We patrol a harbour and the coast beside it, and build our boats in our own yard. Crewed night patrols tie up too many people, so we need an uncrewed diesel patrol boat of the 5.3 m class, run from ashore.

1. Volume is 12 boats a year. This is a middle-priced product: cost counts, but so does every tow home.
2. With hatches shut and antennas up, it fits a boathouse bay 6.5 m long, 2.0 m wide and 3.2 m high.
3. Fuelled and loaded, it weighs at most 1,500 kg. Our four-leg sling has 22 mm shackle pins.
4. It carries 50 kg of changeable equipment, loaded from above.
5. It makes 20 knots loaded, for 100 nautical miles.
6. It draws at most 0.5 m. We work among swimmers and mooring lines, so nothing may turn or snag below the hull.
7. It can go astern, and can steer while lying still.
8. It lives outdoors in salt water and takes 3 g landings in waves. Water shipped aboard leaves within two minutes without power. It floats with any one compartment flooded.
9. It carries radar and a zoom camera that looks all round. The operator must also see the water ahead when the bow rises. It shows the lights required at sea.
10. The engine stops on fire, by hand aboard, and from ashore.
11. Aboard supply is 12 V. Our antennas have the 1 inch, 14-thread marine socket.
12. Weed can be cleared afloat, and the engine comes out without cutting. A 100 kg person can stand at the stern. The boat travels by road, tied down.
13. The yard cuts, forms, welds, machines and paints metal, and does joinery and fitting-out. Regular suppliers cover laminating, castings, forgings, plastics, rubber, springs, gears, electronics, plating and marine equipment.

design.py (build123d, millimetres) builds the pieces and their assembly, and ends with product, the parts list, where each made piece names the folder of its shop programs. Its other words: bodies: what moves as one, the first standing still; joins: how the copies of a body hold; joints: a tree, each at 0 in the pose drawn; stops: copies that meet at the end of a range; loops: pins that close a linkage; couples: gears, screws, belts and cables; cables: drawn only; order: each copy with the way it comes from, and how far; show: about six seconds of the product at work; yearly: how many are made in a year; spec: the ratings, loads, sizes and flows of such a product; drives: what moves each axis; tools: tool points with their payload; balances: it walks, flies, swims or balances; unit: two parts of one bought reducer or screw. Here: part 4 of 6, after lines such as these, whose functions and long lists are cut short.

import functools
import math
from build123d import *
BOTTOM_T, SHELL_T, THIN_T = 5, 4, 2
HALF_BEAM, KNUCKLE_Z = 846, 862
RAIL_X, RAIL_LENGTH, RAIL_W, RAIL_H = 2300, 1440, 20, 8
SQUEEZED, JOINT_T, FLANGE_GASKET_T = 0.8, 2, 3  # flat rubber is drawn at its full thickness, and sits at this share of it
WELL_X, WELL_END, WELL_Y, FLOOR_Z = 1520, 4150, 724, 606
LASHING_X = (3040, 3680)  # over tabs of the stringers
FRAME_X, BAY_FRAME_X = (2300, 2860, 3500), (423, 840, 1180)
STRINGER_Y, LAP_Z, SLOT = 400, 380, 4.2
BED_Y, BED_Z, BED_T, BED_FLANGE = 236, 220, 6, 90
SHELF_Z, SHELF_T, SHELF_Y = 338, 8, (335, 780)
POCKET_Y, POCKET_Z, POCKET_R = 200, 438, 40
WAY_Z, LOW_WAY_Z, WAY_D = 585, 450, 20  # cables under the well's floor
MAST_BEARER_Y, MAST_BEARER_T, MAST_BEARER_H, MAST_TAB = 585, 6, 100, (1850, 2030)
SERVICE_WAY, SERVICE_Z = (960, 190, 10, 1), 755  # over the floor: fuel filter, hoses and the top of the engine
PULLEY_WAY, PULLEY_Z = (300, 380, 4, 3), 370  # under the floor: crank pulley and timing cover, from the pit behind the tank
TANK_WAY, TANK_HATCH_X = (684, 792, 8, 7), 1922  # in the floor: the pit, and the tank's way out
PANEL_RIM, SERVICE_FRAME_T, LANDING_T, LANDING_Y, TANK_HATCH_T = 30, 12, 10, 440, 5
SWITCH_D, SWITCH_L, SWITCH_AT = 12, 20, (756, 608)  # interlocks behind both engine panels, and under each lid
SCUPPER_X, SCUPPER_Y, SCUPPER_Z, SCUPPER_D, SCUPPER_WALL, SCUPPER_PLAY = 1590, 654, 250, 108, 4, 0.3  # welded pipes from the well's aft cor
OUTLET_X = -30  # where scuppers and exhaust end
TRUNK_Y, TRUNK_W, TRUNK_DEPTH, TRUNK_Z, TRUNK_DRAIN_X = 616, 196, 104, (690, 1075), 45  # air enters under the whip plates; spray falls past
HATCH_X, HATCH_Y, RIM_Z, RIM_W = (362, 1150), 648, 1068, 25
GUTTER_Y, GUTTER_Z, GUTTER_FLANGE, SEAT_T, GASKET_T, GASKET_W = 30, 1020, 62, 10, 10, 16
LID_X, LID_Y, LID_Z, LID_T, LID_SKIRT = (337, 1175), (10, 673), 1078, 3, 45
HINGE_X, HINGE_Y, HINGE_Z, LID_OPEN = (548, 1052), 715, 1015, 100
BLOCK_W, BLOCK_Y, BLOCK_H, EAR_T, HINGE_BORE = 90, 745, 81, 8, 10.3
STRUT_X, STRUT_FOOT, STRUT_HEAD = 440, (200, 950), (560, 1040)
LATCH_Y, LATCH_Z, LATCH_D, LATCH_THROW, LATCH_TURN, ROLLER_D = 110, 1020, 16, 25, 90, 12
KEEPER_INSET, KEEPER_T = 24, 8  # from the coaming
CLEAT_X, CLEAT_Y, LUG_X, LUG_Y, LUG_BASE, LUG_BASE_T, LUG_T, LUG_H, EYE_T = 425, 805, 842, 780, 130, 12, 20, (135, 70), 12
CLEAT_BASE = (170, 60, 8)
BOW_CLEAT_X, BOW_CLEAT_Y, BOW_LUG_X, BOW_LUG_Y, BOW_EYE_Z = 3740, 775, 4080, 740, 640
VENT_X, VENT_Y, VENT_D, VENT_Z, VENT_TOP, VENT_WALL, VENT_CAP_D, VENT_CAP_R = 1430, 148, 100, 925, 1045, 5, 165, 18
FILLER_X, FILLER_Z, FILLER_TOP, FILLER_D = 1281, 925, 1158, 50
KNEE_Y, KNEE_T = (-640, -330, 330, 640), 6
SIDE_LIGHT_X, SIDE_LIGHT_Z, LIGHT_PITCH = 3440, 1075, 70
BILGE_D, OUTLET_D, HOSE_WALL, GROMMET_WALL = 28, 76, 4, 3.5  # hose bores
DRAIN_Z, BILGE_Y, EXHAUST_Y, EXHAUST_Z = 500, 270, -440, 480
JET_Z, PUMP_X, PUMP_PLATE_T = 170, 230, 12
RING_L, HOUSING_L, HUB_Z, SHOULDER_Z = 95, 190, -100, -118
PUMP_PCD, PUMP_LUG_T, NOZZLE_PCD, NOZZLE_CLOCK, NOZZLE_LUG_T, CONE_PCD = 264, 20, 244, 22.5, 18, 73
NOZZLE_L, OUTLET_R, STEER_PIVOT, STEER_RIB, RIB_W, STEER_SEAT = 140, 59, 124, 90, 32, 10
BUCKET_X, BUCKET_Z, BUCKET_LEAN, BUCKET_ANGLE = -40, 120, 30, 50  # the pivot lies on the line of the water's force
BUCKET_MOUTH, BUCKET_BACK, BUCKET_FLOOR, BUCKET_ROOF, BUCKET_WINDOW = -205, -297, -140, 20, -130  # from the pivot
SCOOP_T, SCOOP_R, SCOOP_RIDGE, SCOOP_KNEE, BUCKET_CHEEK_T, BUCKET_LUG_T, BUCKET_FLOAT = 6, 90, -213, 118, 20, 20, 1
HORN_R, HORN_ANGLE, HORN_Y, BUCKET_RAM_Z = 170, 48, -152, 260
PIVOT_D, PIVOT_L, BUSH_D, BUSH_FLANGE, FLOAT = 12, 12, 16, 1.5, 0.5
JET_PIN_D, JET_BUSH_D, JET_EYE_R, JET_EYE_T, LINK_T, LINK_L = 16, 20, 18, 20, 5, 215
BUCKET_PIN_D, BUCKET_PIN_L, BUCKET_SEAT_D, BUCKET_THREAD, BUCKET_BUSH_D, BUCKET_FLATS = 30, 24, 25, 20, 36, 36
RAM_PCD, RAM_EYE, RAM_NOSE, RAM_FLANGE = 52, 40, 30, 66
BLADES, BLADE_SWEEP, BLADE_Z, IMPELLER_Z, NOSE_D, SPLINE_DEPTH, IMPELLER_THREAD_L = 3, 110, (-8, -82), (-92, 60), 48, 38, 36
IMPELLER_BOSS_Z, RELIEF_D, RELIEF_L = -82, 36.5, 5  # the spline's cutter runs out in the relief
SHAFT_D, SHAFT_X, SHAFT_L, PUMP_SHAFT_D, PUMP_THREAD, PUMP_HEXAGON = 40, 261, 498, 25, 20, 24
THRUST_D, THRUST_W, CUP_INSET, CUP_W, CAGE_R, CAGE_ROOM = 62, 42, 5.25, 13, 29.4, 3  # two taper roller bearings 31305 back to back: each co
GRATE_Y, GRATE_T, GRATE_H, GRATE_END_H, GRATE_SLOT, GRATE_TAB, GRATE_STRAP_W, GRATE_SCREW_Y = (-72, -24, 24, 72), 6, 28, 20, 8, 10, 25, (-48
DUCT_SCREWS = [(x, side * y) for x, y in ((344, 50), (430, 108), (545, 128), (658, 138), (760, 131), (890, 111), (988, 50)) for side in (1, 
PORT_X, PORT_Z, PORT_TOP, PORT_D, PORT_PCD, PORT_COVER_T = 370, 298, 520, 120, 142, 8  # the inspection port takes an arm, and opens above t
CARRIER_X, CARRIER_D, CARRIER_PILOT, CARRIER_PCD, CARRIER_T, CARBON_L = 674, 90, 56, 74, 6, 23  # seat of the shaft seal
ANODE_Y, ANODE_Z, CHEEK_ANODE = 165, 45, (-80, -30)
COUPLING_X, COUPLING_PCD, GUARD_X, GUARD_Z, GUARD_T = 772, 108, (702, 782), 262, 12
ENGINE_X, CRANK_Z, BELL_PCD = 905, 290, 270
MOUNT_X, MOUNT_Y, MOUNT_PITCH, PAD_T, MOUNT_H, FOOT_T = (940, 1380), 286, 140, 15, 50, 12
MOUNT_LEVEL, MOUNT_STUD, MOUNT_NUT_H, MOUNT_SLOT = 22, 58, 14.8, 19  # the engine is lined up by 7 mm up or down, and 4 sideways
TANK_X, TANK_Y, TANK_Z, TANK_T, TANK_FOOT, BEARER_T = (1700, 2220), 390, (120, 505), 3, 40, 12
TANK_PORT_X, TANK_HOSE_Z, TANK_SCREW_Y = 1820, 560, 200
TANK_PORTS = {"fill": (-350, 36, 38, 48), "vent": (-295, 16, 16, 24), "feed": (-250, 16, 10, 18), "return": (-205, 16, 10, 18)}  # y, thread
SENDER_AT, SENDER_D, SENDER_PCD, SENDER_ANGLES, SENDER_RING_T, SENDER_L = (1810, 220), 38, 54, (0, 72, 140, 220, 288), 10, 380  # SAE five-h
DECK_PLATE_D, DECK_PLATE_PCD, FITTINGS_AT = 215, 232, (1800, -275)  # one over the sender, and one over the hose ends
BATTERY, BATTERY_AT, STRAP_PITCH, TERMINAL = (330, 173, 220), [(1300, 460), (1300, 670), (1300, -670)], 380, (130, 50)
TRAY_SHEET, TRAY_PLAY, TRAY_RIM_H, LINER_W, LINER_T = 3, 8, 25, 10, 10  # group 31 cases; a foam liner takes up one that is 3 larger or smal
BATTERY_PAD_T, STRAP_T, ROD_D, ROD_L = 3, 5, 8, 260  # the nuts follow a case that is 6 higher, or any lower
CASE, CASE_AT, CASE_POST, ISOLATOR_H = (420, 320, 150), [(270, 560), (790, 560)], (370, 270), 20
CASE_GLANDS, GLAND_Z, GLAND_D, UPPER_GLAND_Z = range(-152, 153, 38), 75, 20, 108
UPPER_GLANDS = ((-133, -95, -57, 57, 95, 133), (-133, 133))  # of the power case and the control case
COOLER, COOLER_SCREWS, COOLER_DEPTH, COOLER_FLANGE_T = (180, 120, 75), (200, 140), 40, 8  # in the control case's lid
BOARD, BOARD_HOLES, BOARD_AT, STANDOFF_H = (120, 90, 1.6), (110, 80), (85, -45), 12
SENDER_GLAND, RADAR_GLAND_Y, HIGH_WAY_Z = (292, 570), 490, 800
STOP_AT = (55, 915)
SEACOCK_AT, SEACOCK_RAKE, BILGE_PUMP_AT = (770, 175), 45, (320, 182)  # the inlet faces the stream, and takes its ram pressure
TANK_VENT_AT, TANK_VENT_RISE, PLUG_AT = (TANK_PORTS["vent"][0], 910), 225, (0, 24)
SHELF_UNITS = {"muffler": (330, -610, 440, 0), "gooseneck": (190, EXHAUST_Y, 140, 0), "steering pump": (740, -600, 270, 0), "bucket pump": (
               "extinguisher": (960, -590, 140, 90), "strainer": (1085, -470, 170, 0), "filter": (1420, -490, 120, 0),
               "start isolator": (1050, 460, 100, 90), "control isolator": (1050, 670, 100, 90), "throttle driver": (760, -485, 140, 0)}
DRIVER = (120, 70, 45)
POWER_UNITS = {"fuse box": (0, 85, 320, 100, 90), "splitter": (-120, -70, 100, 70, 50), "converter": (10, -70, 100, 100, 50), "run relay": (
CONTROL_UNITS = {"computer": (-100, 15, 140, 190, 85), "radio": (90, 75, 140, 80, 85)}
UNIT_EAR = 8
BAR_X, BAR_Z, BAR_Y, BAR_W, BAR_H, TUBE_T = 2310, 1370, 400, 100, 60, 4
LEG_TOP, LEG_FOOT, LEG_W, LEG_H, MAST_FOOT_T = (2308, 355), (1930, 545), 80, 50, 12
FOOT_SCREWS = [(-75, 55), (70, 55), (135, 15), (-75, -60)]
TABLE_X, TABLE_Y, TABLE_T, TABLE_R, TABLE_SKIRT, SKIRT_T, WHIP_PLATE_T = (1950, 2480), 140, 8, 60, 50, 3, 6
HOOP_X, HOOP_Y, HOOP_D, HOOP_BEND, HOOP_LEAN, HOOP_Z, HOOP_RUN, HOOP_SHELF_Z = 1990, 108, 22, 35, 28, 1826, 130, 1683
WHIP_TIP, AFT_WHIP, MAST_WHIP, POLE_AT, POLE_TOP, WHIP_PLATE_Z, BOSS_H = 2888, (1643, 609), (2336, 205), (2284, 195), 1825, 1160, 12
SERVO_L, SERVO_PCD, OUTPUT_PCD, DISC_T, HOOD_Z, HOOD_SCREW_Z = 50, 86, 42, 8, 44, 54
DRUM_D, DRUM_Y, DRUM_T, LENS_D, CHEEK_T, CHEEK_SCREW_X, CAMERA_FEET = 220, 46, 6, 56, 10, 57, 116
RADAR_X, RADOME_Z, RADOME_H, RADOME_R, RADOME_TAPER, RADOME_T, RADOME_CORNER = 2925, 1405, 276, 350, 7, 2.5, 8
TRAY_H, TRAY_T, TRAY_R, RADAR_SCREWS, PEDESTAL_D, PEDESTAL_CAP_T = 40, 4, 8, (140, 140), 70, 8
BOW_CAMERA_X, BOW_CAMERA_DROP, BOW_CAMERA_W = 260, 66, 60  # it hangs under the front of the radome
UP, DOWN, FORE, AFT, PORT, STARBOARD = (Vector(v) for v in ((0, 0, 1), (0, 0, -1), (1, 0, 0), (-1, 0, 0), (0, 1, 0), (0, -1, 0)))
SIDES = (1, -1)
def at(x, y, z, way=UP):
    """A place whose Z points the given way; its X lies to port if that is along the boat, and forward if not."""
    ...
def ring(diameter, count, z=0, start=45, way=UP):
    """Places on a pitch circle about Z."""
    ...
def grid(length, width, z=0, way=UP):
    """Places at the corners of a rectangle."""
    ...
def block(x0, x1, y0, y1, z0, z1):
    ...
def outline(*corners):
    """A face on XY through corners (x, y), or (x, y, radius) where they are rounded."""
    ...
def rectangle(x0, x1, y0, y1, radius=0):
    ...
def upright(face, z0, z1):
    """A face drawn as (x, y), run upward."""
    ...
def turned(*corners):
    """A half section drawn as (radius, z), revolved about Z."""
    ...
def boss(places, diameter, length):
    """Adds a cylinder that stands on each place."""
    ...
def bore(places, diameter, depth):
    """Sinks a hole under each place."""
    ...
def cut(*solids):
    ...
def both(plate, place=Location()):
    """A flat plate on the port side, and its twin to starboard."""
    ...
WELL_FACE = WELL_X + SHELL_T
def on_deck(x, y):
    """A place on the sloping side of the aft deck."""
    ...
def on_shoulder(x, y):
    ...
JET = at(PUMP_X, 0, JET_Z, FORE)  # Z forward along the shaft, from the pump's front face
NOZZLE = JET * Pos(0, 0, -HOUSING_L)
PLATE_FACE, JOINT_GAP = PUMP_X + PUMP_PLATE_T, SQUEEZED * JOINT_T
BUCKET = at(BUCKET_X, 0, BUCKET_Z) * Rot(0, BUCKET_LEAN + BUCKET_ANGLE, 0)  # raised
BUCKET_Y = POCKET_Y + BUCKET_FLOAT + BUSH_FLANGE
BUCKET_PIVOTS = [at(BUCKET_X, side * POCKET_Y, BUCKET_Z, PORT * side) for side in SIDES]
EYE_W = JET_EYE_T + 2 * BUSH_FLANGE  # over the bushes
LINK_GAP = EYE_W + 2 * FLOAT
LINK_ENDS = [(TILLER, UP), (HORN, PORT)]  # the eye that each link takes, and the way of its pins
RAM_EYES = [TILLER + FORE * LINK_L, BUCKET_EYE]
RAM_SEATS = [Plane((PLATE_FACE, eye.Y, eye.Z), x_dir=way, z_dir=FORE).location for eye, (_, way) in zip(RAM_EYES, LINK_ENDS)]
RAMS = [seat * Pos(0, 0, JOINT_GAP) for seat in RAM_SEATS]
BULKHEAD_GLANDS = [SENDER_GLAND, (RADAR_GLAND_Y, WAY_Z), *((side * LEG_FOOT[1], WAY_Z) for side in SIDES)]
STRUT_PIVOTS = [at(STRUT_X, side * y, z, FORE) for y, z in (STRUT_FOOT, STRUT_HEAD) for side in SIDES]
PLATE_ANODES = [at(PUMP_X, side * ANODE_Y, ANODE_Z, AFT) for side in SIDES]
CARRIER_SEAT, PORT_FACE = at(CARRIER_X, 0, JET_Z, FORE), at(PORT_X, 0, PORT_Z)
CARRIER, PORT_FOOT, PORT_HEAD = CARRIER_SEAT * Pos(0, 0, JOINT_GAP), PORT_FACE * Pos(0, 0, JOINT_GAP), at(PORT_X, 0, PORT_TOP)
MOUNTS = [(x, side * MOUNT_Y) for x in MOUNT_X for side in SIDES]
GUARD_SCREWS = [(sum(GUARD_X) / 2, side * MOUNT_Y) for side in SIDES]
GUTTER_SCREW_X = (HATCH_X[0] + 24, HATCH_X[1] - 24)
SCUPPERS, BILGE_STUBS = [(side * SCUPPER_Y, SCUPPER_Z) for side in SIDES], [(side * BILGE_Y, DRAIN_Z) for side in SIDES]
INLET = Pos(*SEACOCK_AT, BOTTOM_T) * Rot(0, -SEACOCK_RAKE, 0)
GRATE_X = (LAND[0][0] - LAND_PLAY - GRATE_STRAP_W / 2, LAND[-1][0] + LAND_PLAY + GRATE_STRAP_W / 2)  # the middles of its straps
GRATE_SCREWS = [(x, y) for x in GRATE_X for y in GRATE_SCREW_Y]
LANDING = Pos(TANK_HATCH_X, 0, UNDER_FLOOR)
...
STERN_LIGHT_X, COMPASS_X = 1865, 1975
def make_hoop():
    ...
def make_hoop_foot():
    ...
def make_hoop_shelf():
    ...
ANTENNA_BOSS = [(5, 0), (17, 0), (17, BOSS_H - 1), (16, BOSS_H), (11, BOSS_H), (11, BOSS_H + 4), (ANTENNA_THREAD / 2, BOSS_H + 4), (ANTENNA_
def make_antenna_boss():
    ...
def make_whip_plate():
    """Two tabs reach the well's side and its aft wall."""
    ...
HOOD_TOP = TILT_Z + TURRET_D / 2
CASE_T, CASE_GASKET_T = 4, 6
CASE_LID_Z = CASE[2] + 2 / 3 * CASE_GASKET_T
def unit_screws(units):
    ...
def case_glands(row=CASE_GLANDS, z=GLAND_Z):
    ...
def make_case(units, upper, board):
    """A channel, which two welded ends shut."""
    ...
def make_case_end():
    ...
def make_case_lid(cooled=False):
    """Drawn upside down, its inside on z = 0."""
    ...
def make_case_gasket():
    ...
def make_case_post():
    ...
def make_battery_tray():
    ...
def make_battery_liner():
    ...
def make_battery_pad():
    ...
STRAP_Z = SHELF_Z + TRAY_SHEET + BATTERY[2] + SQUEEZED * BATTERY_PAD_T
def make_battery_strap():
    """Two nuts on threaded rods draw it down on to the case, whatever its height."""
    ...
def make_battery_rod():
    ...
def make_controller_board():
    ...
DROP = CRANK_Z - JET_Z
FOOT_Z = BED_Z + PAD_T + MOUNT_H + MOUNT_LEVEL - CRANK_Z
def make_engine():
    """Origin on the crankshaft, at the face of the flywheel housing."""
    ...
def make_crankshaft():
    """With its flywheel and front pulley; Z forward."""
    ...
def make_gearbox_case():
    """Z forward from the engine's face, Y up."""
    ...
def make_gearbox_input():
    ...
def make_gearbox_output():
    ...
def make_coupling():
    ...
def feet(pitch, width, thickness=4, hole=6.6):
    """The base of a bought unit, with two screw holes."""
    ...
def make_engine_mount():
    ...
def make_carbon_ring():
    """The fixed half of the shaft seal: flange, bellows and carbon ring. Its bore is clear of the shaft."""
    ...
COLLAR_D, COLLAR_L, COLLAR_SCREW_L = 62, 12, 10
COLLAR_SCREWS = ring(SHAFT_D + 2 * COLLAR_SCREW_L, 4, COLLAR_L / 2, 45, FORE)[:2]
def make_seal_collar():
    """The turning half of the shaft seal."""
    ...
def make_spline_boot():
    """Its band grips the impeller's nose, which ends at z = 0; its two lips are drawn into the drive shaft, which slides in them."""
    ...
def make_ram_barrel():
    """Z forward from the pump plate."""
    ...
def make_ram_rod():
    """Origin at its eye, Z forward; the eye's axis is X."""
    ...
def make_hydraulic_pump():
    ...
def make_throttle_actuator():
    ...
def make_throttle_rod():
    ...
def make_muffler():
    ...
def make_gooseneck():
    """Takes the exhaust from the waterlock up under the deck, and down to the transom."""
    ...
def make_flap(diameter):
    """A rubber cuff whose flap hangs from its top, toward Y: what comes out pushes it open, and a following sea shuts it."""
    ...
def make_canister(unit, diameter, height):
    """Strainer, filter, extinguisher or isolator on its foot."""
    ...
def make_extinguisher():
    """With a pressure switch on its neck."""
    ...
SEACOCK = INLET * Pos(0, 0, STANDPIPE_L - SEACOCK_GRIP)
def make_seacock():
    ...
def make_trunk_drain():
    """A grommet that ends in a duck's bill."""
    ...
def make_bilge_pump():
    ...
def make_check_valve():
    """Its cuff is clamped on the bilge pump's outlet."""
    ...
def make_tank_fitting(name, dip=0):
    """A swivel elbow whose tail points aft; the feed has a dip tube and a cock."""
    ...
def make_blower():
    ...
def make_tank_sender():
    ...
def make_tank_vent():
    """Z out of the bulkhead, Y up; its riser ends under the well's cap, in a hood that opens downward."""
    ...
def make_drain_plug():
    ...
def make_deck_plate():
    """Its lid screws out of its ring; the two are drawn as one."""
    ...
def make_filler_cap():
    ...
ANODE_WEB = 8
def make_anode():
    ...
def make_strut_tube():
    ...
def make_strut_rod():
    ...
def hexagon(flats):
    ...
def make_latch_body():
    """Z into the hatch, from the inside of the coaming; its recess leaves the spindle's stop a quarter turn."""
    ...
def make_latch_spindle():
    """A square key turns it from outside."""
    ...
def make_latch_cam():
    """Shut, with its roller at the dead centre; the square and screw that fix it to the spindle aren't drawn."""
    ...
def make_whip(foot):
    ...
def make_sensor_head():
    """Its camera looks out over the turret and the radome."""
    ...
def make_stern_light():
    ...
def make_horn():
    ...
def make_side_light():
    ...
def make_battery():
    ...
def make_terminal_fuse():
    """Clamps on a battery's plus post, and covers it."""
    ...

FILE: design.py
def make_box_unit(x, y, length, width, height):
    """A boxed unit with two ears and cooling ribs."""
    with BuildPart() as part:
        add(feet(length + 2 * UNIT_EAR, 30, 3, 4.5))
        add(upright(rectangle(-length / 2, length / 2, -width / 2, width / 2, 4), 0, height))
        cut(*(block(-length, length, rib, rib + 5, height - 6, height) for rib in range(10 - width // 2, width // 2 - 10, 15)))
    return part.part


def make_case_cooler():
    """Two faces, each with its fan, the upper one finned; the flange between them stands on z = 0."""
    length, width, height = COOLER[0] / 2, COOLER[1] / 2, COOLER[2]
    with BuildPart() as part:
        add(upright(rectangle(-length, length, -width, width, 6), -COOLER_DEPTH, height))
        add(upright(rectangle(-length - 20, length + 20, -width - 20, width + 20, 8), 0, COOLER_FLANGE_T))
        cut(*(block(-length, length, rib, rib + 6, COOLER_FLANGE_T + 6, height - 28) for rib in range(-48, 48, 10)))
        bore([at(0, 0, height), at(0, 0, -COOLER_DEPTH, DOWN)], 2 * width - 12, 6)
        bore(grid(*COOLER_SCREWS, way=DOWN), 4, COOLER_FLANGE_T - 1)
    return part.part


def make_throttle_driver():
    length, width, height = DRIVER
    with BuildPart() as part:
        add(feet(SHELF_UNITS["throttle driver"][2], 40))
        add(upright(rectangle(-length / 2, length / 2, -width / 2, width / 2, 6), 0, height))
    return part.part


def make_isolator_mount():
    with BuildPart() as part:
        add(turned((0, -8), (3, -8), (3, 0), (12.5, 0), (12.5, ISOLATOR_H), (0, ISOLATOR_H)))
        bore([at(0, 0, ISOLATOR_H)], 6, 9)
    return part.part


def make_gland():
    with BuildPart() as part:
        add(upright(hexagon(24), 0, 5))
        add(turned((0, -9), (GLAND_D / 2, -9), (GLAND_D / 2, 5), (11.5, 5), (11.5, 24, 5), (0, 24)))
        bore([at(0, 0, 24)], 14, 33)
    return part.part


def make_grommet(hole, way):
    """For a plate of the shell's thickness; its flange stands on z = 0."""
    seat, inner = hole / 2, way / 2
    with BuildPart() as part:
        add(turned((inner, -SHELL_T - 3), (seat - 1, -SHELL_T - 3), (seat + 0.7, -SHELL_T), (seat, -SHELL_T), (seat, 0), (seat + 4, 0), (seat + 4, 3, 2), (inner, 3)))
    return part.part


def make_interlock_switch():
    """Its plunger rests on a panel or a lid, and springs out when that is taken away."""
    shoulder, tip = SERVICE_FRAME_T - 1, SERVICE_FRAME_T + JOINT_GAP - 0.1
    with BuildPart() as part:
        add(turned((0, -SWITCH_L), (SWITCH_D / 2, -SWITCH_L), (SWITCH_D / 2, shoulder), (3, shoulder), (3, tip), (0, tip)))
    return part.part


def make_network_socket():
    with BuildPart() as part:
        add(turned((0, -18), (GLAND_D / 2, -18), (GLAND_D / 2, 0), (14.5, 0), (14.5, 4), (12, 4), (12, 20), (0, 20)))
        cut(block(-6, 6, -4.5, 4.5, 4, 20))
    return part.part


def make_stop_button():
    with BuildPart() as part:
        add(turned((0, -40), (9, -40), (9, -12), (GLAND_D / 2, -12), (GLAND_D / 2, 0), (15, 0), (15, 14), (20, 16), (20, 28, 8), (0, 28)))
    return part.part


# ---------------------------------------------------------------- standard parts
CAP_HEAD = {3: (5.5, 2.5), 4: (7, 3), 5: (8.5, 4), 6: (10, 5), 8: (13, 6), 10: (16, 8)}  # head and key


def make_cap_screw(size, length):
    head, key = CAP_HEAD[size]
    with BuildPart() as part:
        add(turned((0, -length), (size / 2 - 0.4, -length), (size / 2, 0.4 - length), (size / 2, 0), (head / 2, 0), (head / 2, size), (0, size)))
        cut(upright(hexagon(key), 0.45 * size, size))
    return part.part


def make_countersunk_screw(size, length):
    with BuildPart() as part:
        add(turned((0, -length), (size / 2, -length), (size / 2, -0.62 * size), (1.12 * size, 0), (0, 0)))
        cut(upright(hexagon(0.6 * size), -0.44 * size, 0))
    return part.part


def make_shoulder_screw(diameter, length, size, thread_length, head, height):
    """ISO 7379; its shoulder stands on z = 0."""
    shoulder, top = diameter / 2 - 0.02, length + height
    with BuildPart() as part:
        add(turned((0, -thread_length), (size / 2, -thread_length), (size / 2, 0), (shoulder, 0), (shoulder, length), (head / 2, length), (head / 2, top), (0, top)))
        cut(upright(hexagon(diameter / 2), top - 0.55 * height, top))
    return part.part


def make_set_screw(size, length):
    with BuildPart() as part:
        boss([at(0, 0, 0, DOWN)], size, length)
        cut(upright(hexagon(size / 2), -size / 2, 0))
    return part.part


def make_nut(size, height):
    with BuildPart() as part:
        add(upright(hexagon(1.5 * size), 0, height))
        bore([at(0, 0, height)], size, height)
    return part.part


def make_e_clip(groove, outside, thickness):
    with BuildPart() as part:
        add(make_sleeve(groove, outside, thickness))
        cut(upright(outline((0, -0.4 * groove), (outside / 2 + 1, -0.56 * groove), (outside / 2 + 1, 0.56 * groove), (0, 0.4 * groove)), 0, thickness))
    return part.part


def make_sleeve(inside, outside, length):
    """Tube, seal, washer or standoff."""
    with BuildPart() as part:
        add(turned((inside / 2, 0), (outside / 2, 0), (outside / 2, length), (inside / 2, length)))
    return part.part


def make_thrust_bearing(outer):
    """About its middle: the two cups with their spacer, or the two cones with theirs and with rollers and cages."""
    end, cup = THRUST_W / 2, THRUST_W / 2 - CUP_INSET
    race = [(22.1, cup - CUP_W), (29.2, cup)]
    half = [*race, (SEAT_R, cup)] if outer else [(race[0][0] - 0.04, race[0][1]), (28.6, cup - 1), (28.6, cup + 1.5), (22.9, end - 1.5), (22.9, end), (PUMP_SHAFT_D / 2, end)]
    with BuildPart() as part:
        add(turned(*half, *((r, -z) for r, z in half[::-1])))
    return part.part


def make_o_ring(inside, cord):
    with BuildPart() as part:
        Torus((inside + cord) / 2, cord / 2)
    return part.part


# ---------------------------------------------------------------- assembly
def copies(shape, places):
    return [place * shape for place in places]


def under(parent, places):
    return [parent * place for place in places]


HERE = Location()
HINGES = [Pos(x, side * HINGE_Y, HINGE_Z) * Rot(0, 0, 90 - side * 90) for side in SIDES for x in HINGE_X]
PINS = [at(x + BLOCK_W / 2, side * HINGE_Y, HINGE_Z, FORE) for side in SIDES for x in HINGE_X]
EAR_X = BLOCK_W / 2 - SHELL_T - 0.5 - EAR_T / 2
STRUTS = [at(STRUT_X + PIVOT_L / 2, side * STRUT_FOOT[0], STRUT_FOOT[1], (0, side * (STRUT_HEAD[0] - STRUT_FOOT[0]), STRUT_HEAD[1] - STRUT_FOOT[1])) for side in SIDES]

LATCH_ENDS = [(Vector(x, side * LATCH_Y, LATCH_Z), way, side) for side in SIDES for x, way in ((HATCH_X[0] + SHELL_T, FORE), (HATCH_X[1] - SHELL_T, AFT))]
LATCHES = [Plane(point, x_dir=UP.cross(way), z_dir=way).location for point, way, _ in LATCH_ENDS]
KEEPERS = [Plane(point + way * (KEEPER_INSET + KEEPER_T / 2), x_dir=PORT * side, z_dir=FORE * side).location for point, way, side in LATCH_ENDS]
LINKS = [Plane(point, x_dir=eye - point, z_dir=way).location for (point, way), eye in zip(LINK_ENDS, RAM_EYES)]
LINK_PINS = [link * Pos(x, 0, LINK_W / 2) for link in LINKS for x in (0, LINK_L)]
STEER_PIVOTS, IDLER = under(NOZZLE, NOZZLE_PIVOTS), TILT * Pos(0, 0, DRUM_Y)
# Steering pivots 1, 2; tiller 3, 4; bucket's horn 5, 6
JET_BUSHES = [*(pivot * Pos(0, 0, FLOAT) for pivot in STEER_PIVOTS), *(link * at(0, 0, side * EYE_W / 2, DOWN * side) for link in LINKS for side in SIDES)]
TANK_WAYS = {name: at(WELL_X, port[0], TANK_HOSE_Z, AFT) for name, port in TANK_PORTS.items()}
BILGE_PUMPS = [Pos(BILGE_PUMP_AT[0], side * BILGE_PUMP_AT[1], BOTTOM_T) for side in SIDES]
GEARBOX = at(ENGINE_X, 0, CRANK_Z, FORE)
COUPLING = at(COUPLING_X, 0, JET_Z, FORE)
SERVOS = [TURRET * Pos(0, 0, DISC_T), TILT * Pos(0, 0, -DRUM_Y - SERVO_L)]
HOOD_PLACE = TURRET * at(0, 0, HOOD_TOP, DOWN)
RADOME_PLACE = at(RADAR_X, 0, RADOME_Z + RADOME_H, DOWN)
ANTENNAS = [at(x, y, BAR_Z) for x, y in BOSSES] + [at(AFT_WHIP[0], side * AFT_WHIP[1], WHIP_PLATE_Z) for side in SIDES]
VENTS = [(VENT_X, side * VENT_Y) for side in SIDES]
SIDE_LIGHTS = [at(SIDE_LIGHT_X, side * WELL_Y, SIDE_LIGHT_Z, PORT * side) for side in SIDES]
ANODES = [*PLATE_ANODES, *(BUCKET * at(CHEEK_ANODE[0], side * (BUCKET_Y + BUCKET_CHEEK_T), CHEEK_ANODE[1], PORT * side) for side in SIDES)]
FUSES = [Pos(x - TERMINAL[0], y + TERMINAL[1], SHELF_Z + TRAY_SHEET + BATTERY[2]) for x, y in BATTERY_AT]
BOARD_PLACE = CASES[1] * Pos(*BOARD_AT, STANDOFF_H)
IN_CASE = {name: case * Pos(unit[0], unit[1], CASE_T) for case, units in zip(CASES, (POWER_UNITS, CONTROL_UNITS)) for name, unit in units.items()}
CABLE_WAYS = [at(FRAME_X[0], RADAR_GLAND_Y, LOW_WAY_Z, AFT), at(FRAME_X[1], 0, LOW_WAY_Z, AFT), at(BAR_X - BAR_W / 2, 0, BAR_Z - BAR_H / 2, AFT),
              at(RADAR_X - PEDESTAL_D / 2, 0, LOW_WAY_Z, AFT), at(RADAR_X + PEDESTAL_D / 2, 0, BOW_LENS_Z, FORE)]
TRUNKS = [Pos(WELL_FACE, side * TRUNK_Y, 0) for side in SIDES]
LIDS = [case * at(0, 0, CASE_LID_Z, DOWN) for case in CASES]
CASE_WAYS = [case * place for case in CASES for place in case_glands()] + [case * place for case, row in zip(CASES, UPPER_GLANDS) for place in case_glands(row, UPPER_GLAND_Z)]
SOCKET_WAY = 17

if __name__ == "__main__":
    m4x8, m4x12, m6x12, m6x16, m6x20, m8x25 = (make_cap_screw(*size) for size in ((4, 8), (4, 12), (6, 12), (6, 16), (6, 20), (8, 25)))
    cleat, pivot_screw, flush_m5x16 = make_cleat(), make_shoulder_screw(PIVOT_D, PIVOT_L, 10, 16, 18, 9), make_countersunk_screw(5, 16)
    grommets = {name: make_grommet(port[3] + 2 * GROMMET_WALL, port[3]) for name, port in TANK_PORTS.items()}
    assembly = Compound(children=[
        HERE * make_keel_aft(),  # Keel aft-1
        HERE * make_keel_fore(),  # Keel fore-1
        *both(make_bottom_aft()),  # Hull bottom
        HERE * make_port_forefoot(),  # Port forefoot-1
        HERE * make_starboard_forefoot(),  # Starboard forefoot-1
        *both(make_strake_aft()),  # Hull strake
        HERE * make_port_bow_plate(),  # Port bow plate-1
        HERE * make_starboard_bow_plate(),  # Starboard bow plate-1
        *both(make_side_aft()),  # Hull side aft
        *both(make_side_fore()),  # Hull side fore
        *both(make_shoulder()),  # Shoulder
        *copies(make_rubbing_strake(), [Pos(RAIL_X, side * (HALF_BEAM + SHELL_T + RAIL_W / 2), KNUCKLE_Z - RAIL_H / 2) for side in SIDES]),  # Rubbing strake
        HERE * make_transom(),  # Transom-1
        HERE * make_stern_deck(),  # Stern deck-1
        HERE * make_aft_deck(),  # Aft deck-1
        HERE * make_bow_deck(),  # Bow deck-1
        HERE * make_engine_bulkhead(),  # Engine bulkhead-1
        SERVICE * make_panel_plate(SERVICE_WAY, SERVICE_FRAME_T, 6, switch=SWITCH_D),  # Service frame-1
        SERVICE * Pos(0, 0, SERVICE_FRAME_T) * make_panel_plate(SERVICE_WAY, JOINT_T, 6.6, switch=SWITCH_D + 1),  # Service gasket-1
        SERVICE * Pos(0, 0, SERVICE_FRAME_T + JOINT_GAP) * make_panel_plate(SERVICE_WAY, SHELL_T, 6.6, False),  # Service panel-1
        *copies(m6x16, under(SERVICE, panel_screws(SERVICE_WAY, SERVICE_FRAME_T + JOINT_GAP + SHELL_T))),  # Service screw
        PULLEY * make_panel_plate(PULLEY_WAY, SERVICE_FRAME_T, 6, switch=SWITCH_D),  # Lower service frame-1
        PULLEY * Pos(0, 0, SERVICE_FRAME_T) * make_panel_plate(PULLEY_WAY, JOINT_T, 6.6, switch=SWITCH_D + 1),  # Lower service gasket-1
        PULLEY * Pos(0, 0, SERVICE_FRAME_T + JOINT_GAP) * make_panel_plate(PULLEY_WAY, SHELL_T, 6.6, False),  # Lower service panel-1
        *copies(m6x16, under(PULLEY, panel_screws(PULLEY_WAY, SERVICE_FRAME_T + JOINT_GAP + SHELL_T))),  # Lower service screw
        LANDING * make_hatch_landing(),  # Hatch landing-1
        LANDING * make_panel_plate(TANK_WAY, JOINT_T, 5.5),  # Tank hatch gasket-1
        LANDING * Pos(0, 0, JOINT_GAP) * make_tank_hatch(),  # Tank hatch-1
        *copies(flush_m5x16, under(LANDING, panel_screws(TANK_WAY, JOINT_GAP + TANK_HATCH_T))),  # Tank hatch screw
        *copies(make_air_trunk(), TRUNKS),  # Air trunk
        *copies(make_trunk_drain(), [trunk * at(TRUNK_DRAIN_X, 0, TRUNK_Z[0], DOWN) for trunk in TRUNKS]),  # Trunk drain
        *copies(make_scupper_tube(SCUPPER_L), [Plane((SCUPPER_X, y, z), x_dir=UP, z_dir=AFT).location for y, z in SCUPPERS]),  # Scupper pipe
        *copies(make_scupper_tube(RISER_L), [Plane((SCUPPER_X, y, z), x_dir=AFT, z_dir=UP).location for y, z in SCUPPERS]),  # Scupper riser
        *copies(make_flap(SCUPPER_D), [at(OUTLET_X, y, z, FORE) for y, z in SCUPPERS]),  # Scupper flap
        HERE * make_bow_bulkhead(),  # Bow bulkhead-1
        HERE * make_frame(FRAME_X[0]),  # Aft frame-1
        HERE * make_frame(FRAME_X[1]),  # Middle frame-1
        HERE * make_frame(FRAME_X[2]),  # Fore frame-1
        *both(make_stringer()),  # Stringer
        *both(make_bay_frame(BAY_FRAME_X[0])),  # Aft bay frame
        *both(make_bay_frame(BAY_FRAME_X[1])),  # Middle bay frame
        *both(make_bay_frame(BAY_FRAME_X[2])),  # Fore bay frame
        *copies(make_mast_bearer(), [Pos(0, side * MAST_BEARER_Y, 0) for side in SIDES]),  # Mast bearer
        HERE * make_port_engine_bed(),  # Port engine bed-1
        HERE * make_starboard_engine_bed(),  # Starboard engine bed-1
        *copies(make_mount_pad(), [Pos(x, y, BED_Z) for x, y in MOUNTS]),  # Mount pad
        HERE * make_shelf(1),  # Port shelf-1
        HERE * make_shelf(-1),  # Starboard shelf-1
        HERE * make_pump_pocket(),  # Pump pocket-1
        HERE * make_pump_plate(),  # Pump plate-1
        *copies(make_bucket_lug(), [Pos(BUCKET_X, side * (POCKET_Y - BUCKET_LUG_T / 2), BUCKET_Z) for side in SIDES]),  # Bucket lug
        *copies(make_grate_bar(), [Pos(0, y, 0) for y in GRATE_Y]),  # Grate bar
        *copies(make_grate_strap(), [Pos(x, 0, 0) for x in GRATE_X]),  # Grate strap
        *copies(flush_m5x16, [at(x, y, 0, DOWN) for x, y in GRATE_SCREWS]),  # Grate screw
        HERE * make_well_floor(),  # Well floor-1
        *copies(make_lashing_eye(), [Pos(x, side * (STRINGER_Y + SHELL_T / 2), FLOOR_Z) for x in LASHING_X for side in SIDES]),  # Lashing eye
        HERE * make_port_well_side(),  # Port well side-1
        HERE * make_starboard_well_side(),  # Starboard well side-1
        HERE * make_bow_coaming(),  # Bow coaming-1
        *both(make_side_cap()),  # Side cap
        HERE * make_aft_cap(),  # Aft cap-1
        *both(make_bow_cap()),  # Bow cap
        *copies(make_hatch_end(), [Pos(x, 0, 0) for x in (HATCH_X[0], HATCH_X[1] - SHELL_T)]),  # End hatch coaming
        *both(make_hatch_side()),  # Side hatch coaming
        *both(make_hatch_rim()),  # Hatch rim
        HERE * make_gutter(),  # Gutter-1
        *copies(make_gutter_seat(), [Pos(x, 0, GUTTER_Z - SHELL_T) * Rot(0, 0, turn) for x, turn in zip(GUTTER_SCREW_X, (0, 180))]),  # Gutter seat
        *copies(m6x16, [Pos(x, 0, GUTTER_Z) for x in GUTTER_SCREW_X]),  # Gutter screw
        *copies(make_switch_seat(), [place * Rot(0, 0, turn) for place, turn in zip(SWITCHES[2:], (0, 180))]),  # Switch seat
        HERE * make_port_lid(),  # Port lid-1
        HERE * make_starboard_lid(),  # Starboard lid-1
        *copies(make_lid_stiffener(), [Pos(x, side * sum(LID_Y) / 2, LID_Z - LID_T) for side in SIDES for x in (600, 880)]),  # Lid stiffener
        *both(make_lid_gasket()),  # Lid gasket
        *copies(make_hinge_block(), HINGES),  # Hinge block
        *copies(make_hinge_ear(), [hinge * Pos(end * EAR_X, 0, 0) for hinge in HINGES for end in SIDES]),  # Hinge ear
        *copies(make_pin(HINGE_PIN), PINS),  # Hinge pin
        *copies(make_e_clip(8, 16, 1), [pin * Pos(0, 0, -BLOCK_W - 1.45) for pin in PINS]),  # Hinge clip
        HERE * make_strut_bar(),  # Strut bar-1
        *copies(make_strut_lug(), [Pos(place.position) for place in STRUT_PIVOTS[2:]]),  # Strut lug
        *copies(make_strut_tube(), STRUTS),  # Gas strut tube
        *copies(make_strut_rod(), STRUTS),  # Gas strut rod
        *copies(pivot_screw, STRUT_PIVOTS),  # Strut screw
        *copies(make_latch_body(), [latch * Rot(0, 0, -LATCH_TURN * (way.X * side > 0)) for latch, (_, way, side) in zip(LATCHES, LATCH_ENDS)]),  # Latch body
        *copies(make_latch_spindle(), LATCHES),  # Latch spindle
        *copies(make_latch_cam(), LATCHES),  # Latch cam
        *copies(make_latch_keeper(), KEEPERS),  # Latch keeper
        *copies(make_nut(LATCH_D, 8), [latch * Pos(0, 0, -SHELL_T - 8) for latch in LATCHES]),  # Latch nut
        *copies(make_base_plate(*CLEAT_BASE), [on_deck(CLEAT_X, side * CLEAT_Y) for side in SIDES]),  # Cleat base
        *copies(cleat, [on_deck(CLEAT_X, side * CLEAT_Y) * Pos(0, 0, CLEAT_BASE[2]) for side in SIDES]),  # Stern cleat
        *copies(cleat, [on_shoulder(BOW_CLEAT_X, side * BOW_CLEAT_Y) for side in SIDES]),  # Bow cleat
        *copies(make_base_plate(LUG_BASE, LUG_BASE, LUG_BASE_T), [on_deck(LUG_X, side * LUG_Y) for side in SIDES]),  # Lug base
        *copies(make_lifting_lug(LUG_H[0]), [on_deck(LUG_X, side * LUG_Y) * Pos(0, 0, LUG_BASE_T) for side in SIDES]),  # Stern lifting lug
        *copies(make_lifting_lug(LUG_H[1]), [on_shoulder(BOW_LUG_X, side * BOW_LUG_Y) for side in SIDES]),  # Bow lifting lug
        stem() * make_bow_eye(),  # Bow eye-1
        *copies(make_vent_neck(), [Pos(x, y, VENT_Z) for x, y in VENTS]),  # Vent neck
        *copies(make_vent_bridge(), [Pos(x, y, VENT_TOP) for x, y in VENTS]),  # Vent bridge
        *copies(make_vent_cap(), [at(x, y, VENT_TOP + VENT_RISE, DOWN) for x, y in VENTS]),  # Vent cap
        *copies(m6x12, [Pos(x, y, VENT_TOP + VENT_RISE + 2) for x, y in VENTS]),  # Vent screw
        *copies(make_blower(), [Pos(x, y, VENT_Z) for x, y in VENTS]),  # Blower
        *copies(make_cap_screw(4, 10), [Pos(x, y, VENT_Z) * place for x, y in VENTS for place in blower_screws()]),  # Blower screw
        Pos(FILLER_X, 0, FILLER_Z) * make_filler_neck(),  # Filler neck-1
        Pos(FILLER_X, 0, FILLER_TOP) * make_filler_cap(),  # Filler cap-1
        *copies(make_spigot(BILGE_STUB), [at(-BOTTOM_T - 3, y, z, FORE) for y, z in BILGE_STUBS]),  # Bilge stub
        at(OUTLET_X, EXHAUST_Y, EXHAUST_Z, FORE) * make_spigot(EXHAUST_OUTLET),  # Exhaust outlet-1
        at(OUTLET_X, EXHAUST_Y, EXHAUST_Z, FORE) * make_flap(OUTLET_D),  # Exhaust flap-1
        INLET * make_standpipe(),  # Standpipe-1
        SEACOCK * make_seacock(),  # Seacock-1
        HERE * make_platform(),  # Platform-1
        HERE * make_platform_skirt(),  # Platform skirt-1
        *copies(make_platform_knee(), [Pos(0, y, 0) for y in KNEE_Y]),  # Platform knee
        HERE * make_tank_shell(),  # Tank shell-1
        HERE * make_tank_top(),  # Tank top-1
        *copies(make_tank_end(), [Pos(x, 0, 0) * Rot(0, 0, turn) for x, turn in zip(TANK_X, (0, 180))]),  # Tank end
        HERE * make_tank_flange(),  # Tank flange-1
        ON_TANK["fill"] * make_tank_fitting("fill"),  # Fill elbow-1
        ON_TANK["vent"] * make_tank_fitting("vent"),  # Vent elbow-1
        ON_TANK["feed"] * make_tank_fitting("feed", TANK_Z[1] - TANK_Z[0] - 8),  # Fuel pickup-1
        ON_TANK["return"] * make_tank_fitting("return"),  # Return elbow-1
        Pos(sum(TANK_X) / 2, 0, 0) * make_tank_baffle(),  # Tank baffle-1
        *copies(make_tank_bearer(), [Pos(x, 0, TANK_Z[0] - 6) for x, _ in TANK_SCREWS[::2]]),  # Tank bearer
        *copies(make_cap_screw(8, 16), [Pos(x, y, TANK_Z[0] - 6 + TANK_T) for x, y in TANK_SCREWS]),  # Tank screw
        Pos(*SENDER_AT, TANK_Z[1]) * make_sender_ring(),  # Sender ring-1
        SENDER * make_tank_sender(),  # Tank sender-1
        *copies(make_cap_screw(5, 12), under(SENDER, sender_screws(4))),  # Sender screw
        *copies(make_deck_plate(), DECK_PLATES),  # Deck plate
        *copies(m4x8, [plate * place for plate in DECK_PLATES for place in ring(DECK_PLATE_PCD, 6, 4, 0)]),  # Deck plate screw
        at(WELL_FACE, *TANK_VENT_AT, FORE) * make_tank_vent(),  # Tank vent-1
        at(WELL_FACE, *PLUG_AT, FORE) * make_drain_plug(),  # Drain plug-1
        at(PLATE_FACE, 0, JET_Z, FORE) * make_flange_gasket(),  # Flange gasket-1
        HERE * make_intake_duct(),  # Intake duct-1
        *copies(flush_m5x16, [at(x, y, 0, DOWN) for x, y in DUCT_SCREWS]),  # Duct screw
        *copies(make_port_cover(JOINT_T, PORT_D), [PORT_FACE, PORT_HEAD * Rot(0, 0, 45)]),  # Inspection gasket
        *copies(make_port_flange(), [PORT_FOOT, PORT_HEAD * Pos(0, 0, -PORT_COVER_T)]),  # Inspection flange
        PORT_FOOT * Pos(0, 0, PORT_COVER_T) * make_port_tube(),  # Inspection tube-1
        PORT_HEAD * Pos(0, 0, JOINT_GAP) * Rot(0, 0, 45) * make_port_cover(PORT_COVER_T),  # Inspection cover-1
        *copies(m6x20, [face * place for face, start in ((PORT_FACE, 45), (PORT_HEAD, 0)) for place in ring(PORT_PCD, 4, JOINT_GAP + PORT_COVER_T, start)]),  # Inspection screw
        CARRIER_SEAT * make_round_gasket(CARRIER_D, CARRIER_PILOT + 0.5, CARRIER_PCD),  # Carrier gasket-1
        CARRIER * make_carbon_ring(),  # Shaft seal-1
        CARRIER * Pos(0, 0, CARBON_L) * make_seal_collar(),  # Shaft seal collar-1
        *copies(make_set_screw(6, COLLAR_SCREW_L), under(CARRIER * Pos(0, 0, CARBON_L), COLLAR_SCREWS)),  # Collar screw
        *copies(m6x16, under(CARRIER, ring(CARRIER_PCD, 4, CARRIER_T))),  # Carrier screw
        at(SHAFT_X, 0, JET_Z, FORE) * make_drive_shaft(),  # Drive shaft-1
        *copies(make_shaft_bumper(), [at(SHAFT_X, 0, JET_Z, AFT), at(SHAFT_X + SHAFT_L, 0, JET_Z, FORE)]),  # Shaft bumper
        JET * make_pump_housing(),  # Pump housing-1
        JET * make_wear_ring(),  # Wear ring-1
        JET * make_impeller(),  # Impeller-1
        JET * Pos(0, 0, IMPELLER_Z[1]) * make_spline_boot(),  # Spline boot-1
        JET * make_pump_shaft(),  # Pump shaft-1
        JET * make_seal_sleeve(),  # Seal sleeve-1
        JET * Pos(0, 0, HUB_Z - HUB_SEAL_L) * make_sleeve(HUB_SEAL_D[0] + 1.5, HUB_SEAL_D[1], HUB_SEAL_L),  # Hub seal-1
        JET * Pos(0, 0, HUB_Z) * make_sleeve(HUB_SEAL_D[0], HUB_SEAL_D[1] - 2, IMPELLER_BOSS_Z - HUB_Z),  # Hub seal head-1
        JET * Pos(0, 0, THRUST_END + THRUST_W / 2) * make_thrust_bearing(True),  # Thrust bearing outer-1
        JET * Pos(0, 0, THRUST_END + THRUST_W / 2) * make_thrust_bearing(False),  # Thrust bearing inner-1
        JET * make_tail_cone(),  # Tail cone-1
        JET * Pos(0, 0, sum(CONE_GROOVE[1:]) / 2) * make_o_ring(58, 2.5),  # Cone O-ring-1
        JET * at(0, 0, CONE_TIP, DOWN) * make_set_screw(OIL_PLUG_D, OIL_PLUG_L),  # Oil plug-1
        *copies(make_cap_screw(5, 16), under(JET, ring(CONE_PCD, 3, -HOUSING_L - 8, 0, DOWN))),  # Cone screw
        *copies(make_cap_screw(10, 45), under(JET, ring(PUMP_PCD, 4, -PUMP_LUG_T, way=DOWN))),  # Pump screw
        NOZZLE * make_nozzle(),  # Nozzle-1
        *copies(make_cap_screw(8, 30), under(NOZZLE, ring(NOZZLE_PCD, 4, -NOZZLE_LUG_T, NOZZLE_CLOCK, DOWN))),  # Nozzle screw
        NOZZLE * Pos(0, 0, -STEER_PIVOT) * make_steering_nozzle(),  # Steering nozzle-1
        *copies(make_shoulder_screw(JET_PIN_D, STEER_PIN_L, STEER_THREAD, STEER_THREAD_L, 24, 11), [pivot * Pos(0, 0, -STEER_SEAT) for pivot in STEER_PIVOTS]),  # Steering screw
        *copies(make_bucket_scoop(), [BUCKET * Pos(0, 0, (BUCKET_FLOOR + BUCKET_ROOF) / 2) * Rot(turn, 0, 0) for turn in (0, 180)]),  # Bucket scoop
        *copies(make_bucket_plate(), [BUCKET * Pos(0, 0, z) for z in (BUCKET_FLOOR - SCOOP_T, BUCKET_ROOF)]),  # Bucket plate
        BUCKET * Pos(0, HORN_Y, 0) * make_bucket_horn(),  # Bucket horn-1
        *copies(make_bucket_cheek(), [BUCKET * Pos(0, side * (BUCKET_Y + BUCKET_CHEEK_T / 2), 0) for side in SIDES]),  # Bucket cheek
        *copies(make_link(), [link * Pos(0, 0, z) for link in LINKS for z in (LINK_GAP / 2, -LINK_W / 2)]),  # Link
        *copies(make_link_web(), [link * Pos(LINK_L / 2, 0, 0) * Rot(90, 0, 0) for link in LINKS]),  # Link web
        *copies(make_pin(LINK_PIN), LINK_PINS),  # Link pin
        *copies(make_e_clip(12, 23, 1.3), [pin * Pos(0, 0, LINK_CLIP_Z - 1.4) for pin in LINK_PINS]),  # Link clip
        *copies(make_bush(JET_BUSH), JET_BUSHES),  # Jet bush

        *copies(make_bush(BUCKET_BUSH), [pivot * Pos(0, 0, BUCKET_FLOAT) for pivot in BUCKET_PIVOTS]),  # Bucket bush
        *copies(make_bucket_pin(), BUCKET_PIVOTS),  # Bucket pin
        *copies(make_sleeve(21, 37, 3), [pivot * at(0, 0, -BUCKET_LUG_T, DOWN) for pivot in BUCKET_PIVOTS]),  # Bucket washer
        *copies(make_nut(BUCKET_THREAD, 18), [pivot * at(0, 0, -BUCKET_LUG_T - 3, DOWN) for pivot in BUCKET_PIVOTS]),  # Bucket nut
        IDLER * make_bush(PIVOT_BUSH),  # Pivot bush-1
        IDLER * pivot_screw,  # Pivot screw-1
        *copies(make_anode(), ANODES),  # Anode
        *copies(m6x16, [anode * Pos(0, 0, ANODE_WEB) for anode in ANODES]),  # Anode screw
        *copies(make_round_gasket(RAM_FLANGE, RAM_NOSE + 0.5, RAM_PCD), RAM_SEATS),  # Cylinder gasket
        *copies(make_ram_barrel(), RAMS),  # Cylinder barrel
        *copies(make_ram_rod(), [ram * Pos(0, 0, eye.X - PLATE_FACE) for ram, eye in zip(RAM_SEATS, RAM_EYES)]),  # Cylinder rod
        *copies(m6x20, [ram * place for ram in RAMS for place in ring(RAM_PCD, 4, 10)]),  # Cylinder screw
        Pos(ENGINE_X, 0, CRANK_Z) * make_engine(),  # Engine-1
        GEARBOX * make_crankshaft(),  # Crankshaft-1
        *copies(make_engine_mount(), [Pos(x, y, BED_Z + PAD_T) for x, y in MOUNTS]),  # Engine mount
        *copies(make_cap_screw(10, 20), [Pos(x + end * MOUNT_PITCH / 2, y, BED_Z + PAD_T + 5) for x, y in MOUNTS for end in SIDES]),  # Mount screw
        *copies(make_nut(16, MOUNT_NUT_H), [Pos(x, y, CRANK_Z + FOOT_Z + z) for z in (FOOT_T, -MOUNT_NUT_H) for x, y in MOUNTS]),  # Mount nut
        GEARBOX * make_gearbox_case(),  # Gearbox case-1
        GEARBOX * make_gearbox_input(),  # Gearbox input-1
        GEARBOX * Pos(0, -DROP, 0) * make_gearbox_output(),  # Gearbox output-1
        *copies(make_cap_screw(10, 30), under(GEARBOX, ring(BELL_PCD, 4, -10, way=DOWN))),  # Gearbox screw
        COUPLING * make_coupling(),  # Coupling-1
        *copies(m8x25, under(COUPLING, ring(COUPLING_PCD, 4, -12, way=DOWN))),  # Coupling screw
        HERE * make_coupling_guard(),  # Coupling guard-1
        *copies(make_sleeve(6.6, 40, GUARD_Z - BED_Z), [Pos(x, y, BED_Z) for x, y in GUARD_SCREWS]),  # Guard sleeve
        *copies(make_cap_screw(6, 60), [Pos(x, y, GUARD_Z + GUARD_T) for x, y in GUARD_SCREWS]),  # Guard screw
        ON_SHELF["muffler"] * make_muffler(),  # Muffler-1
        ON_SHELF["gooseneck"] * make_gooseneck(),  # Gooseneck-1
        *copies(make_hydraulic_pump(), [ON_SHELF["steering pump"], ON_SHELF["bucket pump"]]),  # Hydraulic pump
        ON_SHELF["throttle"] * make_throttle_actuator(),  # Throttle actuator-1
        ON_SHELF["throttle"] * make_throttle_rod(),  # Throttle rod-1
        ON_SHELF["throttle driver"] * make_throttle_driver(),  # Throttle driver-1
        ON_SHELF["extinguisher"] * make_extinguisher(),  # Extinguisher-1
        ON_SHELF["strainer"] * make_canister("strainer", 140, 210),  # Strainer-1
        ON_SHELF["filter"] * make_canister("filter", 90, 230),  # Fuel filter-1
        *copies(make_canister("start isolator", 70, 80), [ON_SHELF["start isolator"], ON_SHELF["control isolator"]]),  # Battery isolator
        *copies(m6x12, [Pos(x, y, SHELF_Z + 4) for x, y in UNIT_SCREWS]),  # Shelf screw
        *copies(make_bilge_pump(), BILGE_PUMPS),  # Bilge pump
        *copies(make_check_valve(), [pump * at(60, 0, 50, FORE) for pump in BILGE_PUMPS]),  # Check valve
        *copies(make_battery_tray(), [Pos(x, y, SHELF_Z) for x, y in BATTERY_AT]),  # Battery tray
        *copies(make_battery_liner(), [Pos(x, y, SHELF_Z + TRAY_RIM_H - LINER_T) for x, y in BATTERY_AT]),  # Battery liner
        *copies(make_battery(), [Pos(x, y, SHELF_Z + TRAY_SHEET) for x, y in BATTERY_AT]),  # Battery
        FUSES[0] * make_terminal_fuse(),  # Start fuse-1
        *copies(make_terminal_fuse(), FUSES[1:]),  # Control fuse
        *copies(make_battery_pad(), [Pos(x, y, SHELF_Z + TRAY_SHEET + BATTERY[2]) for x, y in BATTERY_AT]),  # Battery pad
        *copies(make_battery_strap(), [Pos(x, y, STRAP_Z) for x, y in BATTERY_AT]),  # Battery strap
        *copies(make_battery_rod(), [Pos(x, y, SHELF_Z - SHELF_T) for x, y in BATTERY_RODS]),  # Battery rod
        *copies(make_sleeve(8.4, 16, 1.6), [Pos(x, y, STRAP_Z + STRAP_T) for x, y in BATTERY_RODS]),  # Strap washer
        *copies(make_nut(ROD_D, 6.8), [Pos(x, y, STRAP_Z + STRAP_T + 1.6) for x, y in BATTERY_RODS]),  # Strap nut
        *copies(make_isolator_mount(), ISOLATORS),  # Case mount
        CASES[0] * make_case(POWER_UNITS, UPPER_GLANDS[0], False),  # Power case-1
        CASES[1] * make_case(CONTROL_UNITS, UPPER_GLANDS[1], True),  # Control case-1
        *copies(make_case_end(), [case * Pos(end * (CASE[0] - CASE_T) / 2, 0, 0) for case in CASES for end in SIDES]),  # Case end
        *copies(make_case_post(), [place * Pos(0, 0, ISOLATOR_H + CASE_T) for place in ISOLATORS]),  # Case post
        *copies(make_case_gasket(), [case * Pos(0, 0, CASE_LID_Z - CASE_GASKET_T) for case in CASES]),  # Case gasket
        LIDS[0] * make_case_lid(),  # Case lid-1
        LIDS[1] * make_case_lid(cooled=True),  # Control case lid-1
        CASES[1] * Pos(0, 0, CASE_LID_Z + THIN_T) * make_case_cooler(),  # Case cooler-1
        *copies(m4x8, under(LIDS[1], grid(*COOLER_SCREWS))),  # Cooler screw
        *copies(m6x12, [place * Pos(0, 0, ISOLATOR_H + CASE_LID_Z + THIN_T) for place in ISOLATORS]),  # Case lid screw
        IN_CASE["fuse box"] * make_box_unit(*POWER_UNITS["fuse box"]),  # Fuse box-1
        IN_CASE["splitter"] * make_box_unit(*POWER_UNITS["splitter"]),  # Charge splitter-1
        IN_CASE["converter"] * make_box_unit(*POWER_UNITS["converter"]),  # Converter-1
        IN_CASE["run relay"] * make_box_unit(*POWER_UNITS["run relay"]),  # Run relay-1
        IN_CASE["computer"] * make_box_unit(*CONTROL_UNITS["computer"]),  # Computer-1
        IN_CASE["radio"] * make_box_unit(*CONTROL_UNITS["radio"]),  # Radio-1
        *copies(m4x8, [case * Pos(x, y, CASE_T + 3) for case, units in zip(CASES, (POWER_UNITS, CONTROL_UNITS)) for x, y in unit_screws(units)]),  # Unit screw
        *copies(make_sleeve(3, 4.2, STANDOFF_H), under(BOARD_PLACE, grid(*BOARD_HOLES, -STANDOFF_H))),  # Standoff
        BOARD_PLACE * make_controller_board(),  # Controller board-1
        *copies(make_cap_screw(3, 8), under(BOARD_PLACE, grid(*BOARD_HOLES, BOARD[2]))),  # Board screw
        *copies(make_gland(), CASE_WAYS[:SOCKET_WAY] + CASE_WAYS[SOCKET_WAY + 1:]),  # Case gland
        CASE_WAYS[SOCKET_WAY] * make_network_socket(),  # Network socket-1
        *copies(make_gland(), [at(WELL_X, y, z, AFT) for y, z in BULKHEAD_GLANDS]),  # Bulkhead gland
        *copies(make_grommet(WAY_D, 15), CABLE_WAYS),  # Cable grommet
        *copies(grommets["feed"], [TANK_WAYS["feed"], TANK_WAYS["return"]]),  # Hose grommet
        TANK_WAYS["vent"] * grommets["vent"],  # Vent grommet-1
        TANK_WAYS["fill"] * grommets["fill"],  # Fill grommet-1
        at(WELL_FACE, *STOP_AT, FORE) * make_stop_button(),  # Emergency stop button-1
        *copies(make_interlock_switch(), SWITCHES),  # Interlock switch
        *copies(make_side_light(), SIDE_LIGHTS),  # Side light
        *copies(m4x8, [light * Pos(end * LIGHT_PITCH / 2, 0, 4) for light in SIDE_LIGHTS for end in SIDES]),  # Side light screw
        *both(make_mast_foot(PAD_T, 8), Pos(*LEG_FOOT, FLOOR_Z)),  # Mast pad
        *both(make_mast_foot(JOINT_T, 9), Pos(*LEG_FOOT, FLOOR_Z + PAD_T)),  # Mast gasket
        *both(make_mast_foot(MAST_FOOT_T, 9), Pos(*LEG_FOOT, MAST_FOOT_Z - MAST_FOOT_T)),  # Mast foot
        *copies(m8x25, [Pos(LEG_FOOT[0] + x, side * (LEG_FOOT[1] + y), MAST_FOOT_Z) for side in SIDES for x, y in FOOT_SCREWS]),  # Mast screw
        leg_place(1) * make_mast_leg(1),  # Port mast leg-1
        leg_place(-1) * make_mast_leg(-1),  # Starboard mast leg-1
        Pos(BAR_X, 0, BAR_Z - BAR_H / 2) * make_crossbar(),  # Crossbar-1
        *copies(make_crossbar_cap(), [Pos(BAR_X, side * (BAR_Y + SKIRT_T / 2), BAR_Z - BAR_H / 2) for side in SIDES]),  # Crossbar cap
        HERE * make_mast_table(),  # Mast table-1
        Pos(BAR_X - BAR_W / 2, 0, BAR_Z) * make_table_skirt(SKIRT_L[0]),  # Aft table skirt-1
        Pos(BAR_X + BAR_W / 2, 0, BAR_Z) * Rot(0, 0, 180) * make_table_skirt(SKIRT_L[1]),  # Fore table skirt-1
        HERE * make_hoop(),  # Hoop-1
        HERE * make_hoop_foot(),  # Hoop foot-1
        HERE * make_hoop_shelf(),  # Hoop shelf-1
        *copies(m6x12, [Pos(x, y, TABLE_Z + HOOP_FOOT_T) for x, y in HOOP_SCREWS]),  # Hoop screw
        Pos(COMPASS_X, 0, HOOP_SHELF_Z) * make_sensor_head(),  # Sensor head-1
        Pos(STERN_LIGHT_X, 0, HOOP_SHELF_Z) * make_stern_light(),  # Stern light-1
        *copies(make_nut(STUD_D, 10.8), [*(at(x, 0, HOOP_SHELF_Z - HOOP_FOOT_T, DOWN) for x in (STERN_LIGHT_X, COMPASS_X)), at(HORN_X, 0, BAR_Z, DOWN), at(RADAR_X + BOW_CAMERA_X, 0, TRAY_Z)]),  # Stud nut
        Pos(HORN_X, 0, TABLE_Z + HOOP_FOOT_T) * make_horn(),  # Horn-1
        Pos(*HOOP_WAY, TABLE_Z) * make_gland(),  # Table gland-1
        *both(make_whip_plate(), ANTENNAS[3]),  # Whip plate
        *copies(make_antenna_boss(), ANTENNAS),  # Antenna boss
        *copies(make_sleeve(5.5, 10, 42), [place * Pos(0, 0, ANTENNA_BOSS[-1][1] - 42) for place in ANTENNAS]),  # Antenna bush
        *copies(make_whip(BAR_Z), [place * Pos(0, 0, BOSS_H) for place in ANTENNAS[:2]]),  # Mast whip antenna
